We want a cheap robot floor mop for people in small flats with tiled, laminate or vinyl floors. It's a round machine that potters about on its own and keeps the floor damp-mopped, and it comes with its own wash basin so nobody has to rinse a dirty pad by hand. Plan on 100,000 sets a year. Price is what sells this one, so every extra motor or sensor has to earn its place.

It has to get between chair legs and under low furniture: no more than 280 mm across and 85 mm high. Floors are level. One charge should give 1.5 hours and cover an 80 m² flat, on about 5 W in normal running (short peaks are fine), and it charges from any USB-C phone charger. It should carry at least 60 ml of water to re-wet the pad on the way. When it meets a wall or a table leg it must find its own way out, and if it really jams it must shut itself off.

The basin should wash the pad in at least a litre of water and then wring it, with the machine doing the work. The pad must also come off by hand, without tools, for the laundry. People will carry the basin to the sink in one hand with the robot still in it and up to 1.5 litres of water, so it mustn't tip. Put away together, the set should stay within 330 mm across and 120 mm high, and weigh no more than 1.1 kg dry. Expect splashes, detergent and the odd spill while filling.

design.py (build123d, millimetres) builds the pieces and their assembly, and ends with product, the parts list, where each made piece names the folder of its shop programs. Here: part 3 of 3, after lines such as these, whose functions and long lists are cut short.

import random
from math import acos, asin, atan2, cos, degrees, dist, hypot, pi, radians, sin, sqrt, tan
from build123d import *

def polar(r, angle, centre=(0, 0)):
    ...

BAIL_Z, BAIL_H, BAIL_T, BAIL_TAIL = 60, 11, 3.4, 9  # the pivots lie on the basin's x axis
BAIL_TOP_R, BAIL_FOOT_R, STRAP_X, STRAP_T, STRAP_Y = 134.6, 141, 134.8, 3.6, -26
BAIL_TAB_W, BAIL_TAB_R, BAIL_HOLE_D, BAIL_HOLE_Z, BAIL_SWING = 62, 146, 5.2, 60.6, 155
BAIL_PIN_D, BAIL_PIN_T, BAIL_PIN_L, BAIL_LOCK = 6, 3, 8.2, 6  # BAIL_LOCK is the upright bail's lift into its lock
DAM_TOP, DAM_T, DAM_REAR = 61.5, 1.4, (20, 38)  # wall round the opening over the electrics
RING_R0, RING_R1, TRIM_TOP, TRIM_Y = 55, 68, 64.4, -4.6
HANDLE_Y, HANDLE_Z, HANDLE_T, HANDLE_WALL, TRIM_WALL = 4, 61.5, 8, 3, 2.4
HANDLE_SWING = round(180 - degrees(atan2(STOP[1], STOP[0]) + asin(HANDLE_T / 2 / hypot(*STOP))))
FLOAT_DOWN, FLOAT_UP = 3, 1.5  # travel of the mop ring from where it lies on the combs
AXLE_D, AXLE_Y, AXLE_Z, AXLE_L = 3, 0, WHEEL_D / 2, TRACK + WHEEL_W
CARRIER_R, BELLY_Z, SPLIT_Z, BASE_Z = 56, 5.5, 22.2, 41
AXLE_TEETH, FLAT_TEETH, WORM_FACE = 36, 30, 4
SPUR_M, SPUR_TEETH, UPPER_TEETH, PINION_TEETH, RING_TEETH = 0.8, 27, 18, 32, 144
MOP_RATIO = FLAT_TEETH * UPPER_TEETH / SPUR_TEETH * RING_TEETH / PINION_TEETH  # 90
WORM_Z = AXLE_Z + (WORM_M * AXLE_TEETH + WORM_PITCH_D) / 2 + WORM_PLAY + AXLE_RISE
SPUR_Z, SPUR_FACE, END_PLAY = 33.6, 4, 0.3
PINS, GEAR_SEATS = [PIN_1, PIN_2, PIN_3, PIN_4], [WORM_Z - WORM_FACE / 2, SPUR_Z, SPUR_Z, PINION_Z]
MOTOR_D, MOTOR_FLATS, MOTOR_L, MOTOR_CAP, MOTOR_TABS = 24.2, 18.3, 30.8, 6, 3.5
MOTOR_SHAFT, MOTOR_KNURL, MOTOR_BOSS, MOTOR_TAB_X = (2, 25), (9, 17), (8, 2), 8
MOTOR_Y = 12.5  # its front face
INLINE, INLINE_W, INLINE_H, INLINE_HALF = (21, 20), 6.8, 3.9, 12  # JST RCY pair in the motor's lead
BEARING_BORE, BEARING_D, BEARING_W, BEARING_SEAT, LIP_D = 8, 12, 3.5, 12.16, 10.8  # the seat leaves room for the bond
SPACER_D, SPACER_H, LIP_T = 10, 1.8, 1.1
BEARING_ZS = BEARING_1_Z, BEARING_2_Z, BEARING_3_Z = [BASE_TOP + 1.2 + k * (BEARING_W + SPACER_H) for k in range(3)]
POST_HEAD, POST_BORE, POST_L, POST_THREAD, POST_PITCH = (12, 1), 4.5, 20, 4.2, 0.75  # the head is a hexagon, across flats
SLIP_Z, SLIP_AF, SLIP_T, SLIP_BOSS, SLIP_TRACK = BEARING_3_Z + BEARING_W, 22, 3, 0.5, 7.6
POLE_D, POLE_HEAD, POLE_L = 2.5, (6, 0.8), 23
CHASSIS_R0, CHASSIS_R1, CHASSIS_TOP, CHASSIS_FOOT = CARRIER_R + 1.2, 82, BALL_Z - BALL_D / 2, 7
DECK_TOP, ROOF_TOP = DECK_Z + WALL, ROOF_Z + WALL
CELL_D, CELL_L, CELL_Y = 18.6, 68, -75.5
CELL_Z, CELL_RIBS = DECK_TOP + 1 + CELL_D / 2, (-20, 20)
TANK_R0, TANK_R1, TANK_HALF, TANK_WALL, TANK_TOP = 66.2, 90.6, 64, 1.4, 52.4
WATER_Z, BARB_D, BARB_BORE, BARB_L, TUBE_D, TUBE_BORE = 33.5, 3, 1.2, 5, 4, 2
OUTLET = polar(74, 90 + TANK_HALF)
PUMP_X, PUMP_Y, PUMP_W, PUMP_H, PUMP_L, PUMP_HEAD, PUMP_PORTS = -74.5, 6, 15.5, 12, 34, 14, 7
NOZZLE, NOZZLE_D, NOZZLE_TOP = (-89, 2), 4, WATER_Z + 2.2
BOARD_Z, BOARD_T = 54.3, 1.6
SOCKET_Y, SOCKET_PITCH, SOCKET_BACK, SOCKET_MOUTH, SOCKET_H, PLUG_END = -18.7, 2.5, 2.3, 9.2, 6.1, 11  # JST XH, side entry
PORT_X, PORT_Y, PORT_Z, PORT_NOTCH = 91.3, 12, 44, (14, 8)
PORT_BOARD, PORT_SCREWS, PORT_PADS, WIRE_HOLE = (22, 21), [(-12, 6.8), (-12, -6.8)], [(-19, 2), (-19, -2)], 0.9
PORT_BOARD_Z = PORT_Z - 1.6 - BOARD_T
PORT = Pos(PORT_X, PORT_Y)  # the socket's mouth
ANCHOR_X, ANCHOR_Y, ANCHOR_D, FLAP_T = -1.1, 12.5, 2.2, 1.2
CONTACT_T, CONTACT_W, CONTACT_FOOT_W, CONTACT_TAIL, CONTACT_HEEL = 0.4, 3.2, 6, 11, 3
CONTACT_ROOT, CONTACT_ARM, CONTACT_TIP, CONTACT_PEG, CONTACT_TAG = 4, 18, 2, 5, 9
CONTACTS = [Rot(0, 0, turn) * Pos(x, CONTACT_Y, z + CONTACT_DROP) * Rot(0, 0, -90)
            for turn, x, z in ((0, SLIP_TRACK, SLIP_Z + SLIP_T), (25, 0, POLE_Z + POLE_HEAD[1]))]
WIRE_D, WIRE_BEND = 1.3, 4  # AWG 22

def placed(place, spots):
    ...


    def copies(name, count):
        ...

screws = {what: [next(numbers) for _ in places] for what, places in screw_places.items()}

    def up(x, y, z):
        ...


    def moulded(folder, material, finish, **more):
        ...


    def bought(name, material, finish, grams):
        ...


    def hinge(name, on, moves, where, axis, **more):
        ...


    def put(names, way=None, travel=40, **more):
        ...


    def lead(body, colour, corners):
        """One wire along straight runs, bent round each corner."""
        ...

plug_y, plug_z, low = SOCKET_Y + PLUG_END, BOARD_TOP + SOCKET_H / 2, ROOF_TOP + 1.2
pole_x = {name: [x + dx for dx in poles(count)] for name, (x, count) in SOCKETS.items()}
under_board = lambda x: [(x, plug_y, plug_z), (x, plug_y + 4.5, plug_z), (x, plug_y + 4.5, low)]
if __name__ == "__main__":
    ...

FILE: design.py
    tags = [tuple((place * Pos(-CONTACT_TAG, 0, CONTACT_T + WIRE_D / 2)).position) for place in CONTACTS]
    cell_side = CELL_D / 2 * sin(radians(45))
    wires = [lead("shell", colour, [*under_board(x), (x, CELL_Y + low - CELL_Z, low),
                                    (x, CELL_Y + cell_side, CELL_Z + cell_side)])
             for x, colour in zip(pole_x["cell"], ("yellow", "black", "red"))]
    wires += [lead("shell", colour, [*under_board(x), (x, y, low), (tab, y, low), (tab, y, DECK_TOP + PUMP_H / 2 + 1)])
              for x, colour, y, tab in zip(pole_x["pump"], ("black", "red"), (PUMP_Y - PUMP_L - 1.1, PUMP_Y - PUMP_L - 2.7),
                                           (PUMP_X - 5, PUMP_X + 5))]
    wires += [lead("shell", colour, [(x, plug_y, plug_z), (x, pad[1] - 5, plug_z), (x + 16, pad[1] - 5, low + 0.6),
                                     (*pad, low + 0.6), (*pad, PORT_BOARD_Z + BOARD_T)])
              for x, colour, pad in zip(pole_x["charge"], ("black", "red"), placed(PORT, PORT_PADS))]
    (minus_x, plus_x), (ring_tag, pin_tag) = pole_x["motor"], tags
    wires += [lead("shell", "black", [(minus_x, plug_y, plug_z), (minus_x, DAM_REAR[1] - 3, plug_z),
                                      (ring_tag[0] - 14, DAM_REAR[1] - 3, ring_tag[2]), ring_tag]),
              lead("shell", "red", [(plus_x, plug_y, plug_z), (plus_x, 4, plug_z), (plus_x, pin_tag[1], pin_tag[2]), pin_tag])]
    run, rear = BASE_Z - INLINE_H / 2, MOTOR_Y + MOTOR_L + 1.2
    for colour, side, start in (("black", -1, [(5, 1.5, BASE_Z - WIRE_D / 2), (10, 1.5, BASE_Z - WIRE_D / 2), (14, 1.5, run)]),
                                ("red", 1, [(POLE_D / 2, 0, run + 0.3), (7, -1.5, run)])):
        x, y = INLINE[0] + side * SOCKET_PITCH / 2, rear + (side + 1) * 0.75
        wires += [lead("carrier", colour, [*start, (x, start[-1][1], run), (x, INLINE[1] - INLINE_HALF, run)]),
                  lead("carrier", colour, [(x, INLINE[1] + INLINE_HALF, run), (x, y, run), (-side * MOTOR_TAB_X, y, run),
                                           (-side * MOTOR_TAB_X, y, WORM_Z + 1.2)])]

    X, Y, Z, NX, NY, NZ = [1, 0, 0], [0, 1, 0], [0, 0, 1], [-1, 0, 0], [0, -1, 0], [0, 0, -1]
    WHITE, CREAM, GEAR, GREY = "#f3f4f8 plastic", "#f0ede2 plastic", "#f4f1e6 plastic", "#3a3c40 plastic"
    MOTOR = "small brushed DC motor 280, 3.7 V, 10000 rpm, knurled shaft 2 x 25"
    BEARING = "stainless ball bearing SMR128-2RS, 8 x 12 x 3.5"
    WORM_BEARING = "stainless ball bearing SMR62-ZZ, 2 x 6 x 2.5"
    PAD = "chenille mop pad 250 mm with elastic hem, polyester and polyamide 80:20"
    product = {
        "name": "Round mopping robot with wash basin",
        "yearly": 100000,
        "pieces": {
            "Basin": moulded("basin", "PP", CREAM),
            "Scraper insert": moulded("scraper_insert", "ABS", CREAM),
            "Bail": moulded("bail", "PP", "#e6e1f2 plastic"),
            "Bail pin": moulded("bail_pin", "PP", CREAM),
            "Top cover": moulded("top_cover", "ABS", WHITE),
            "Trim ring": moulded("trim_ring", "ABS", WHITE),
            "Handle": moulded("handle", "ABS", WHITE),
            "Central disc": moulded("central_disc", "ABS", WHITE),
            "Panel film": {"folder": "panel_film", "material": "PET", "finish": "black plastic"},
            "Shell": moulded("shell", "ABS", WHITE),
            "Deck": moulded("deck", "ABS", GREY),
            "Mounting base": moulded("mounting_base", "ABS", GREY),
            "Motor cover": moulded("motor_cover", "ABS", GREY),
            "Bottom cover": moulded("bottom_cover", "ABS", GREY),
            "Turntable": moulded("turntable", "ABS", GREY),
            "Chassis": moulded("chassis", "ABS", GREY),
            "Mop ring": moulded("mop_ring", "PP", "black plastic", set=True),
            "Wheel hub": moulded("wheel_hub", "PP", GEAR),
            "Tyre": moulded("tyre", "TPE", "black rubber"),
            "Axle worm wheel": moulded("axle_worm_wheel", "acetal (POM)", GEAR),
            "Flat worm wheel": moulded("flat_worm_wheel", "acetal (POM)", GEAR),
            "Spur gear": moulded("spur_gear", "acetal (POM)", GEAR),
            "Compound gear": moulded("compound_gear", "acetal (POM)", GEAR),
            "Ring gear": moulded("ring_gear", "acetal (POM)", GEAR),
            "Spacer": moulded("spacer", "PA6-GF30", "black plastic"),
            "Post bush": moulded("post_bush", "PA6-GF30", "black plastic"),
            "Tank": moulded("tank", "ABS", "#cfe0ee plastic"),
            "Tank lid": moulded("tank_lid", "ABS", "#cfe0ee plastic"),
            "Filler plug": moulded("filler_plug", "silicone", "white rubber"),
            "Filler gasket": {"folder": "filler_gasket", "material": "foam", "finish": "black rubber"},
            "Port flap": moulded("port_flap", "silicone", "white rubber"),
            "Worm": {"folder": "worm", "material": "brass C360", "finish": "brass"},
            "Post": {"folder": "post", "material": "brass C360", "finish": "brass",
                     "threads": [{"male": True, "d": BEARING_BORE, "pitch": POST_PITCH, "from": [0, 0, POST_L],
                                  "to": [0, 0, POST_L - POST_THREAD]}]},
            "Slip ring": {"folder": "slip_ring", "material": "brass C260", "finish": "silver",
                          "threads": [{"male": False, "d": BEARING_BORE, "pitch": POST_PITCH, "from": [0, 0, 0], "to": [0, 0, SLIP_T]}]},
            "Pole pin": {"folder": "pole_pin", "material": "brass C260", "finish": "silver"},
            "Axle": {"folder": "axle", "material": "stainless steel 304", "finish": "stainless steel"},
            "Iron plate": {"folder": "iron_plate", "material": "stainless steel 430", "finish": "stainless steel"},
            "Contact spring": {"folder": "contact_spring", "material": "phosphor bronze", "finish": "silver", "flexible": True},
            "Touch spring": {"folder": "touch_spring", "material": "spring steel", "finish": "tin"},
            "Control board": {"folder": "control_board", "material": "FR4", "finish": "green"},
            "Port board": {"folder": "port_board", "material": "FR4", "finish": "green"},
            "Pad": bought(PAD, "fabric", "#1468dc fabric", 42),
            "Elastic hem": bought(PAD, "fabric", "#aab0c8 fabric", 3),
            "Motor": bought(MOTOR, "steel", "zinc steel", 41.5),
            "Motor shaft": bought(MOTOR, "steel", "steel", 0.7),
            "Capacitor": bought("ceramic capacitor 100 nF 50 V, axial", "ceramic", "#d9a441 plastic", 0.1),
            "Diode": bought("Schottky diode SR340, 3 A 40 V, axial", "PA6", "black plastic", 0.4),
            "Cell": bought("lithium-ion cell 18650, 3.7 V 2000 mAh, with protection circuit and thermistor",
                           "steel", "#2f7fd0 plastic", 44),
            "Pump": bought("micro diaphragm water pump 030, 3.7 V 0.7 W, 60 ml/min", "PP", "white plastic", 14),
            "Nozzle": bought("elbow spray nozzle with 3 mm barb", "PP", "white plastic", 0.2),
            "Strainer": bought("mesh strainer cup 9 x 9", "stainless steel 304", "stainless steel", 0.3),
            "Suction tube": {**bought("silicone tube 2 x 4, 25 long", "silicone", "white rubber", 0.4), "tube": TUBE_D},
            "Spray tube": {**bought("silicone tube 2 x 4, 28 long", "silicone", "white rubber", 0.3), "tube": TUBE_D},
            "Lead socket": bought("JST XH socket S2B-XH-A, 2 poles, 3 A", "PA6", "white plastic", 0.4),
            "Lead plug": bought("JST XH plug XHP-2, 2 poles, 3 A", "PA6", "white plastic", 0.2),
            "Cell socket": bought("JST XH socket S3B-XH-A, 3 poles, 3 A", "PA6", "white plastic", 0.5),
            "Cell plug": bought("JST XH plug XHP-3, 3 poles, 3 A", "PA6", "white plastic", 0.3),
            "Motor socket": bought("JST RCY receptacle SYR-02T, 2 poles, 3 A", "PA6", "red plastic", 0.4),
            "Motor plug": bought("JST RCY plug SYP-02T-1, 2 poles, 3 A", "PA6", "red plastic", 0.3),
            "USB socket": bought("USB-C receptacle, 6 pins, 5 V 3 A", "stainless steel 304", "stainless steel", 0.5),
            "Port resistor": bought("chip resistor 5.1 kohm, 0805", "ceramic", "black plastic", 0.005),
            "Bearing inner ring": bought(BEARING, "stainless steel 420", "stainless steel", 0.4),
            "Bearing outer ring": bought(BEARING, "stainless steel 420", "stainless steel", 0.6),
            "Worm bearing inner ring": bought(WORM_BEARING, "stainless steel 420", "stainless steel", 0.1),
            "Worm bearing outer ring": bought(WORM_BEARING, "stainless steel 420", "stainless steel", 0.2),
            "Ball": {"bought": "BALL 5", "material": "stainless steel 420", "finish": "stainless steel"},
            "Magnet": {"bought": "MAGNET 8x3"},
            "Gear pin": {"bought": "ISO2338 2x20", "material": "stainless steel 304", "finish": "stainless steel"},
            "Screw": {"bought": "TAPPING 2.6x8", "material": "stainless steel 304", "finish": "stainless steel"},
            "Shell screw": {"bought": "TAPPING 2.6x12", "material": "stainless steel 304", "finish": "stainless steel"},
        },
        "bodies": {
            "basin": ["Basin-1", "Scraper insert-1", *copies("Bail pin", 2)],
            "bail": ["Bail-1"],
            "carrier": ["Mounting base-1", "Motor cover-1", "Bottom cover-1", "Post-1", *copies("Gear pin", 4), "Motor-1",
                        "Capacitor-1", "Diode-1", "Motor socket-1", "Motor plug-1", "Worm bearing outer ring-1",
                        *copies("Bearing inner ring", 3), *copies("Spacer", 2), "Slip ring-1", *copies("Post bush", 2), "Pole pin-1",
                        *screws["motor cover"], *screws["bottom cover"]],
            "rotor": ["Motor shaft-1", "Worm-1", "Worm bearing inner ring-1"],
            "wheels": ["Axle-1", "Axle worm wheel-1", *copies("Wheel hub", 2), *copies("Tyre", 2)],
            "first gear": ["Flat worm wheel-1", "Spur gear-1"],
            "second gear": ["Spur gear-2"],
            "third gear": ["Spur gear-3"],
            "pinion": ["Compound gear-1"],
            "mop": ["Turntable-1", "Ring gear-1", "Chassis-1", "Bearing outer ring-1", *copies("Magnet", 6),
                    *copies("Ball", 8),  # the balls also roll in their pockets
                    *copies("Iron plate", 6), *screws["turntable"]],
            "pad": ["Mop ring-1", "Pad-1", "Elastic hem-1"],
            "shell": ["Deck-1", "Bearing outer ring-2", "Bearing outer ring-3", *copies("Contact spring", 2),
                      "Tank-1", "Tank lid-1", "Strainer-1", "Filler gasket-1", "Filler plug-1",
                      "Pump-1", "Nozzle-1", "Suction tube-1", "Spray tube-1", "Cell-1", "Control board-1",
                      *copies("Touch spring", 3), *copies("Lead socket", 3), *copies("Lead plug", 3), "Cell socket-1",
                      "Cell plug-1", "Port board-1", "USB socket-1", *copies("Port resistor", 2),
                      "Port flap-1", "Shell-1", "Top cover-1", "Trim ring-1",
                      "Central disc-1", "Panel film-1", *copies("Shell screw", 4), *screws["tank"], *screws["control board"],
                      *screws["port board"], *screws["contacts"], *screws["top"]],
            "handle": ["Handle-1"],
        },

        "joins": [
            ["Scraper insert-1", "Basin-1", "rests"],  # three pegs keep it from turning; it lifts out for cleaning
            *[[name, "Basin-1", "weld"] for name in copies("Bail pin", 2)],  # ultrasonic, under the head
            *[[name, "Mounting base-1", "press"] for name in ("Post-1", *copies("Gear pin", 4))],
            ["Worm-1", "Motor shaft-1", "press"],
            *[[name, other, "press"] for name in copies("Post bush", 2) for other in ("Post-1", "Pole pin-1")],
            *[[name, "Motor-1", "solder"] for name in ("Capacitor-1", "Diode-1")],
            *[[name, "Axle-1", "press"] for name in ("Axle worm wheel-1", *copies("Wheel hub", 2))],
            *[[a, b, "overmould"] for a, b in zip(copies("Tyre", 2), copies("Wheel hub", 2))],
            ["Spur gear-1", "Flat worm wheel-1", "press"],
            ["Bearing outer ring-1", "Turntable-1", "glue"],
            *[[f"Bearing outer ring-{k}", "Deck-1", "glue"] for k in (2, 3)],
            *[[name, "Chassis-1", "glue"] for name in copies("Magnet", 6)],
            *[[a, b, "magnet"] for a, b in zip(copies("Magnet", 6), copies("Iron plate", 6))],
            ["Pad-1", "Mop ring-1", "press"],  # its elastic hem is stretched over the rim and closes behind it
            ["Port flap-1", "Shell-1", "snap"],
            ["Tank lid-1", "Tank-1", "weld"],
            ["Filler plug-1", "Tank lid-1", "press"],
            ["Nozzle-1", "Deck-1", "press"],
            ["Suction tube-1", "Tank-1", "press"], ["Suction tube-1", "Pump-1", "press"],
            ["Spray tube-1", "Pump-1", "press"], ["Spray tube-1", "Nozzle-1", "press"],
            *[[name, "Control board-1", "solder"] for name in (*copies("Touch spring", 3), *copies("Lead socket", 3), "Cell socket-1")],
            # the plugs hold by their contacts' grip and two small pips
            *[[a, b, "press"] for a, b in zip([*copies("Lead plug", 3), "Cell plug-1"], [*copies("Lead socket", 3), "Cell socket-1"])],
            ["Motor plug-1", "Motor socket-1", "press"],
            ["USB socket-1", "Port board-1", "solder"],
            *[[name, "Port board-1", "solder"] for name in copies("Port resistor", 2)],
            ["Panel film-1", "Central disc-1", "glue"],
        ],
        "joints": [
            # upright, the load draws the pins' flats into the keyholes' slots, so that the full basin can't tip
            {"name": "bail", "type": "turn-slide", "on": "basin", "moves": "bail", "at": [0, 0, BAIL_Z], "axis": Z, "about": NX,
             "range": {"slide": [0, BAIL_LOCK], "turn": [0, BAIL_SWING]}, "after": {"bail.turn": 90}, "holds_by": "hand"},
            # no guide: the robot stands on the pedestal and is lifted off by its handle
            {"name": "lift out", "type": "slide", "on": "basin", "moves": "carrier", "at": up(0, 0, BELLY_Z), "axis": Z,
             "range": [0, 90], "comes_out": True, "holds_by": "hand"},
            hinge("motor", "carrier", "rotor", up(0, MOTOR_Y, WORM_Z), NY),
            hinge("wheels", "carrier", "wheels", up(0, AXLE_Y, AXLE_Z), NX),
            *[hinge(name, "carrier", name, up(*p, SPUR_Z), Z)
              for name, p in zip(("first gear", "second gear", "third gear", "pinion"), PINS)],
            hinge("mop", "carrier", "mop", up(0, 0, BEARING_1_Z + BEARING_W / 2), NZ),
            # in the basin the pile lies on the blades and carries the ring; lifted out, the ring hangs on its studs' heads
            {"name": "float", "type": "slide", "on": "mop", "moves": "pad", "at": up(0, 0, CHASSIS_TOP), "axis": Z,
             "range": [-FLOAT_DOWN, FLOAT_UP], "after": {"lift out": 70}, "holds_by": ["Pad-1", "Scraper insert-1"]},
            # on the floor it is the carrier that turns under the shell, when the wheels slip
            hinge("swivel", "carrier", "shell", up(0, 0, BEARING_3_Z - SPACER_H / 2), Z),
            hinge("handle", "shell", "handle", up(0, HANDLE_Y, HANDLE_Z), X, range=[0, HANDLE_SWING], holds_by="hand"),
        ],
        "stops": [
            {"joint": "bail.turn", "at": 0, "between": ["Bail-1", "Basin-1"]},
            {"joint": "bail.turn", "at": BAIL_SWING, "between": ["Bail-1", "Basin-1"]},
            {"joint": "bail.slide", "at": BAIL_LOCK, "between": ["Bail-1", "Bail pin-1"]},
            *[{"joint": "float", "at": end, "between": ["Mop ring-1", "Iron plate-1"]} for end in (-FLOAT_DOWN, FLOAT_UP)],
            {"joint": "handle", "at": HANDLE_SWING, "between": ["Handle-1", "Trim ring-1"]},
            {"joint": "lift out", "at": 0, "between": ["Bottom cover-1", "Scraper insert-1"]},
        ],
        "limbs": [{"name": "port flap", "of": "Port flap-1",
                   "box": [[-2, -PORT_NOTCH[0], -PORT_NOTCH[1]], [6, ANCHOR_Y - 3, PORT_NOTCH[1]]],
                   "at": up(PORT_X + 3.4, PORT_Y + ANCHOR_Y - 3, PORT_Z), "axis": Z, "range": [0, 90]}],
        # The motor drives all of these; they are listed from the mop ring back, and the wheels share its drive
        "couples": [
            {"follows": "pinion", "drive": "mop", "ratio": -RING_TEETH / PINION_TEETH, "between": ["Compound gear-1", "Ring gear-1"]},
            {"follows": "third gear", "drive": "pinion", "ratio": -UPPER_TEETH / SPUR_TEETH, "between": ["Spur gear-3", "Compound gear-1"]},
            {"follows": "second gear", "drive": "third gear", "ratio": -1, "between": ["Spur gear-2", "Spur gear-3"]},
            {"follows": "first gear", "drive": "second gear", "ratio": -1, "between": ["Spur gear-1", "Spur gear-2"]},
            {"follows": "motor", "drive": "first gear", "ratio": FLAT_TEETH, "between": ["Worm-1", "Flat worm wheel-1"]},
            {"follows": "wheels", "drive": "motor", "ratio": 1 / AXLE_TEETH, "between": ["Axle worm wheel-1", "Worm-1"]},
        ],
        # Gears, axle journals and contacts are greased; the worm gives 49 %, the train to the mop ring 42 %.
        # Floor: the motor is pulsed to 5,400 rpm, for 60 rpm at the mop ring and 0.27 m/s. Ring and pad press with their own 0.9 N,
        # 1.9 N with 100 g of water, and at a friction of 0.4 drag with 0.07 N m at most: 2.3 mN m and 0.85 A at the motor.
        # The tyres bear 5.2 N or more on their 92 mm track, and at the same friction hold 0.096 N m against that reaction.
        # Wall: the pad's rub adds to the reaction until a tyre slips and the carrier swivels; both skidding at a friction of 1 take 2.6 A.
        # Basin: full voltage, about 90 rpm; the soaked pad's weight on the blades asks for the rated torque, at 1 A.
        # The controller limits the motor to 2.7 A, and cuts it after 2 s there or after 20 s above 1.3 A.
        "drives": [{"joint": "mop", "by": ["Motor-1", "Motor shaft-1"], "rated": 0.1, "peak": 0.2, "speed": 9000 * 6 / MOP_RATIO}],
        "tools": [{"on": "Mop ring-1", "at": up(0, 0, 0), "payload_kg": 0.1}],  # the water that a damp pad carries
        # Rails and leads:
        #   5 V 1 A: USB-C socket on the port board, charge lead, TP4056 charger (0.6 A) on the control board
        #   3.7 V 3 A: protected cell, three-wire lead (plus, minus, thermistor), resettable fuse, control board
        #   motor, 0.85 A, 2.7 A peak: logic-level MOSFET Q1 with flyback diode and shunt, motor lead, two contact springs, pole pin
        #   (plus) and slip ring with post (minus), plug in the carrier, second diode on the motor's tabs; leads are soldered on the bench
        #   pump, 0.2 A: MOSFET Q2 with flyback diode, pump lead
        #   keys: three touch springs on the controller's inputs; the power key, a stall, a flat cell or the charger shuts both MOSFETs
        "cables": wires,
        "order": [
            put("Basin-1"), put("Scraper insert-1", Z, 70), put("Bail-1", Z, 30), put("Bail pin-1", X, 15), put("Bail pin-2", NX, 15),
            {"group": "motor", "steps": [put(["Motor-1", "Motor shaft-1"]), put("Worm-1", NY, 25),
                                         put(["Worm bearing outer ring-1", "Worm bearing inner ring-1"], NY, 10),
                                         put("Capacitor-1", Y, 10), put("Diode-1", Y, 10)]},
            {"group": "post", "steps": [put("Post-1"), put("Post bush-1", Z, 10), put("Post bush-2", NZ, 10), put("Pole pin-1", Z, 30)]},
            {"group": "motor lead", "steps": [put("Motor socket-1"), put("Motor plug-1", Y, 15)]},
            # each tyre is injected over its hub
            *[{"group": f"wheel {k}", "steps": [put(f"Wheel hub-{k}"), put(f"Tyre-{k}", in_place="poured")]} for k in (1, 2)],
            {"group": "axle", "steps": [put("Axle-1"), put("Axle worm wheel-1", X, 50), put("@wheel 1", X, 15), put("@wheel 2", NX, 15)]},
            {"group": "turntable", "steps": [put("Turntable-1"), put(["Bearing outer ring-1", "Bearing inner ring-1"], NZ),
                                             put("Ring gear-1", NZ)]},
            {"group": "chassis", "steps": [put("Chassis-1"), put(copies("Magnet", 6), NZ, 15), put(copies("Ball", 8), Z, 15)]},
            {"group": "tank", "steps": [put("Tank-1"), put("Tank lid-1", Z, 15), put("Strainer-1", Z, 20),
                                        put("Filler gasket-1", Z, 10)]},
            {"group": "control", "steps": [put("Control board-1"), put([*copies("Lead socket", 3), "Cell socket-1"], Z, 10),
                                           put(copies("Touch spring", 3), Z, 10)]},
            {"group": "port", "steps": [put("Port board-1"), put(copies("Port resistor", 2), Z, 10), put("USB socket-1", Z, 10)]},
            {"group": "deck", "steps": [
                put("Deck-1"), put(["Bearing outer ring-2", "Bearing inner ring-2"], NZ), put("Spacer-2", Z, 15),
                put(["Bearing outer ring-3", "Bearing inner ring-3"], Z, 15), put("@tank", Z), put(screws["tank"], NZ, 15),
                put("Nozzle-1", Z), put("Pump-1", Z),
                put("Suction tube-1", in_place="threaded"),  # bent by hand and pushed onto one barb after the other
                put("Spray tube-1", Y, 6),
                put("Cell-1", Z), put("@port", Z, 25), put(screws["port board"], Z, 25), put("@control", Z, 15),
                put(screws["control board"], Z, 15), put([*copies("Lead plug", 3), "Cell plug-1"], Y, 9)]},
            {"group": "top", "steps": [put("Top cover-1"), put("Trim ring-1", Z, 15), put("Handle-1", Z, 15), put("Central disc-1", Z, 15),
                                       put(screws["top"], NZ, 25), put("Panel film-1", Z, 10)]},
            {"group": "mop ring", "steps": [put("Mop ring-1"), put(copies("Iron plate", 6), Z, 20),
                                            put(["Pad-1", "Elastic hem-1"], in_place="tied")]},  # pulled on
            {"group": "robot", "steps": [
                put("Mounting base-1"), put("@post", NZ, 50), put(copies("Gear pin", 4), NZ, 30),
                put("Spur gear-1", NZ, 25), put("Spur gear-2", NZ, 25), put("Spur gear-3", NZ, 25), put("Compound gear-1", NZ, 25),
                put("Flat worm wheel-1", NZ, 25), put("@motor", NZ, 30), put("@motor lead", NZ, 30),
                put("Motor cover-1", NZ, 25), put(screws["motor cover"], NZ, 15),
                put("@axle", NZ, 25), put("Bottom cover-1", NZ, 30), put(screws["bottom cover"], NZ, 25),
                put("@turntable", Z, 45), put("@chassis", NZ, 25), put(screws["turntable"], NZ, 25),
                put("Spacer-1", Z, 20), put("@deck", Z, 40), put("Slip ring-1", Z, 15),
                put(copies("Contact spring", 2), Z, 10), put(screws["contacts"], Z, 15), put("Shell-1", Z, 50),
                put("Port flap-1", X, 15),
                put("@top", Z, 35), put(copies("Shell screw", 4), NZ, 60), put("Filler plug-1", Z, 15), put("@mop ring", NZ, 30)]},
            put("@robot", Z, 90),
        ],
        "show": [
            {"move": {"mop": 360}, "seconds": 2.5, "steady": True},
            {"move": {"handle": 90}, "seconds": 0.7},
            {"move": {"lift out": 70}, "seconds": 0.8},
            {"move": {"float": -FLOAT_DOWN}, "seconds": 0.2},
            {"move": {"mop": 630, "swivel": 200}, "seconds": 1.8, "steady": True},
            {"move": {"float": 0}, "seconds": 0.2},
            {"move": {"lift out": 0, "swivel": 0}, "seconds": 0.8},
            {"move": {"handle": 0}, "seconds": 0.5},
            {"move": {"bail.turn": 90}, "seconds": 0.8},
            {"move": {"bail.slide": BAIL_LOCK}, "seconds": 0.3},
        ],
        "carries": [{"on": ["Scraper insert-1"], "newtons": 10}],
        "spec": {"grams": 970, "volts": 3.7, "watts": 5, "run_hours": 1.5,  # the mass is an estimate: 670 g of robot and 300 g of basin
                 "loads": [{"on": "Bail-1", "newtons": 25, "way": NY, "at": [0, -BAIL_FOOT_R, BAIL_Z - 4]},  # basin, 1.5 l and robot
                           {"on": "Handle-1", "newtons": 9, "way": Y, "at": up(0, RING_R0, HANDLE_Z)},  # the wet robot
                           {"joint": "handle", "newtons": 39}],  # a hand that pushes on at the stop
                 "flows": [{"of": "water", "bar": 0.2, "in": up(*polar(2, TANK_HALF, OUTLET), WATER_Z), "out": up(*NOZZLE, DECK_TOP - 3.5),
                            "bore": 1}]},
    }
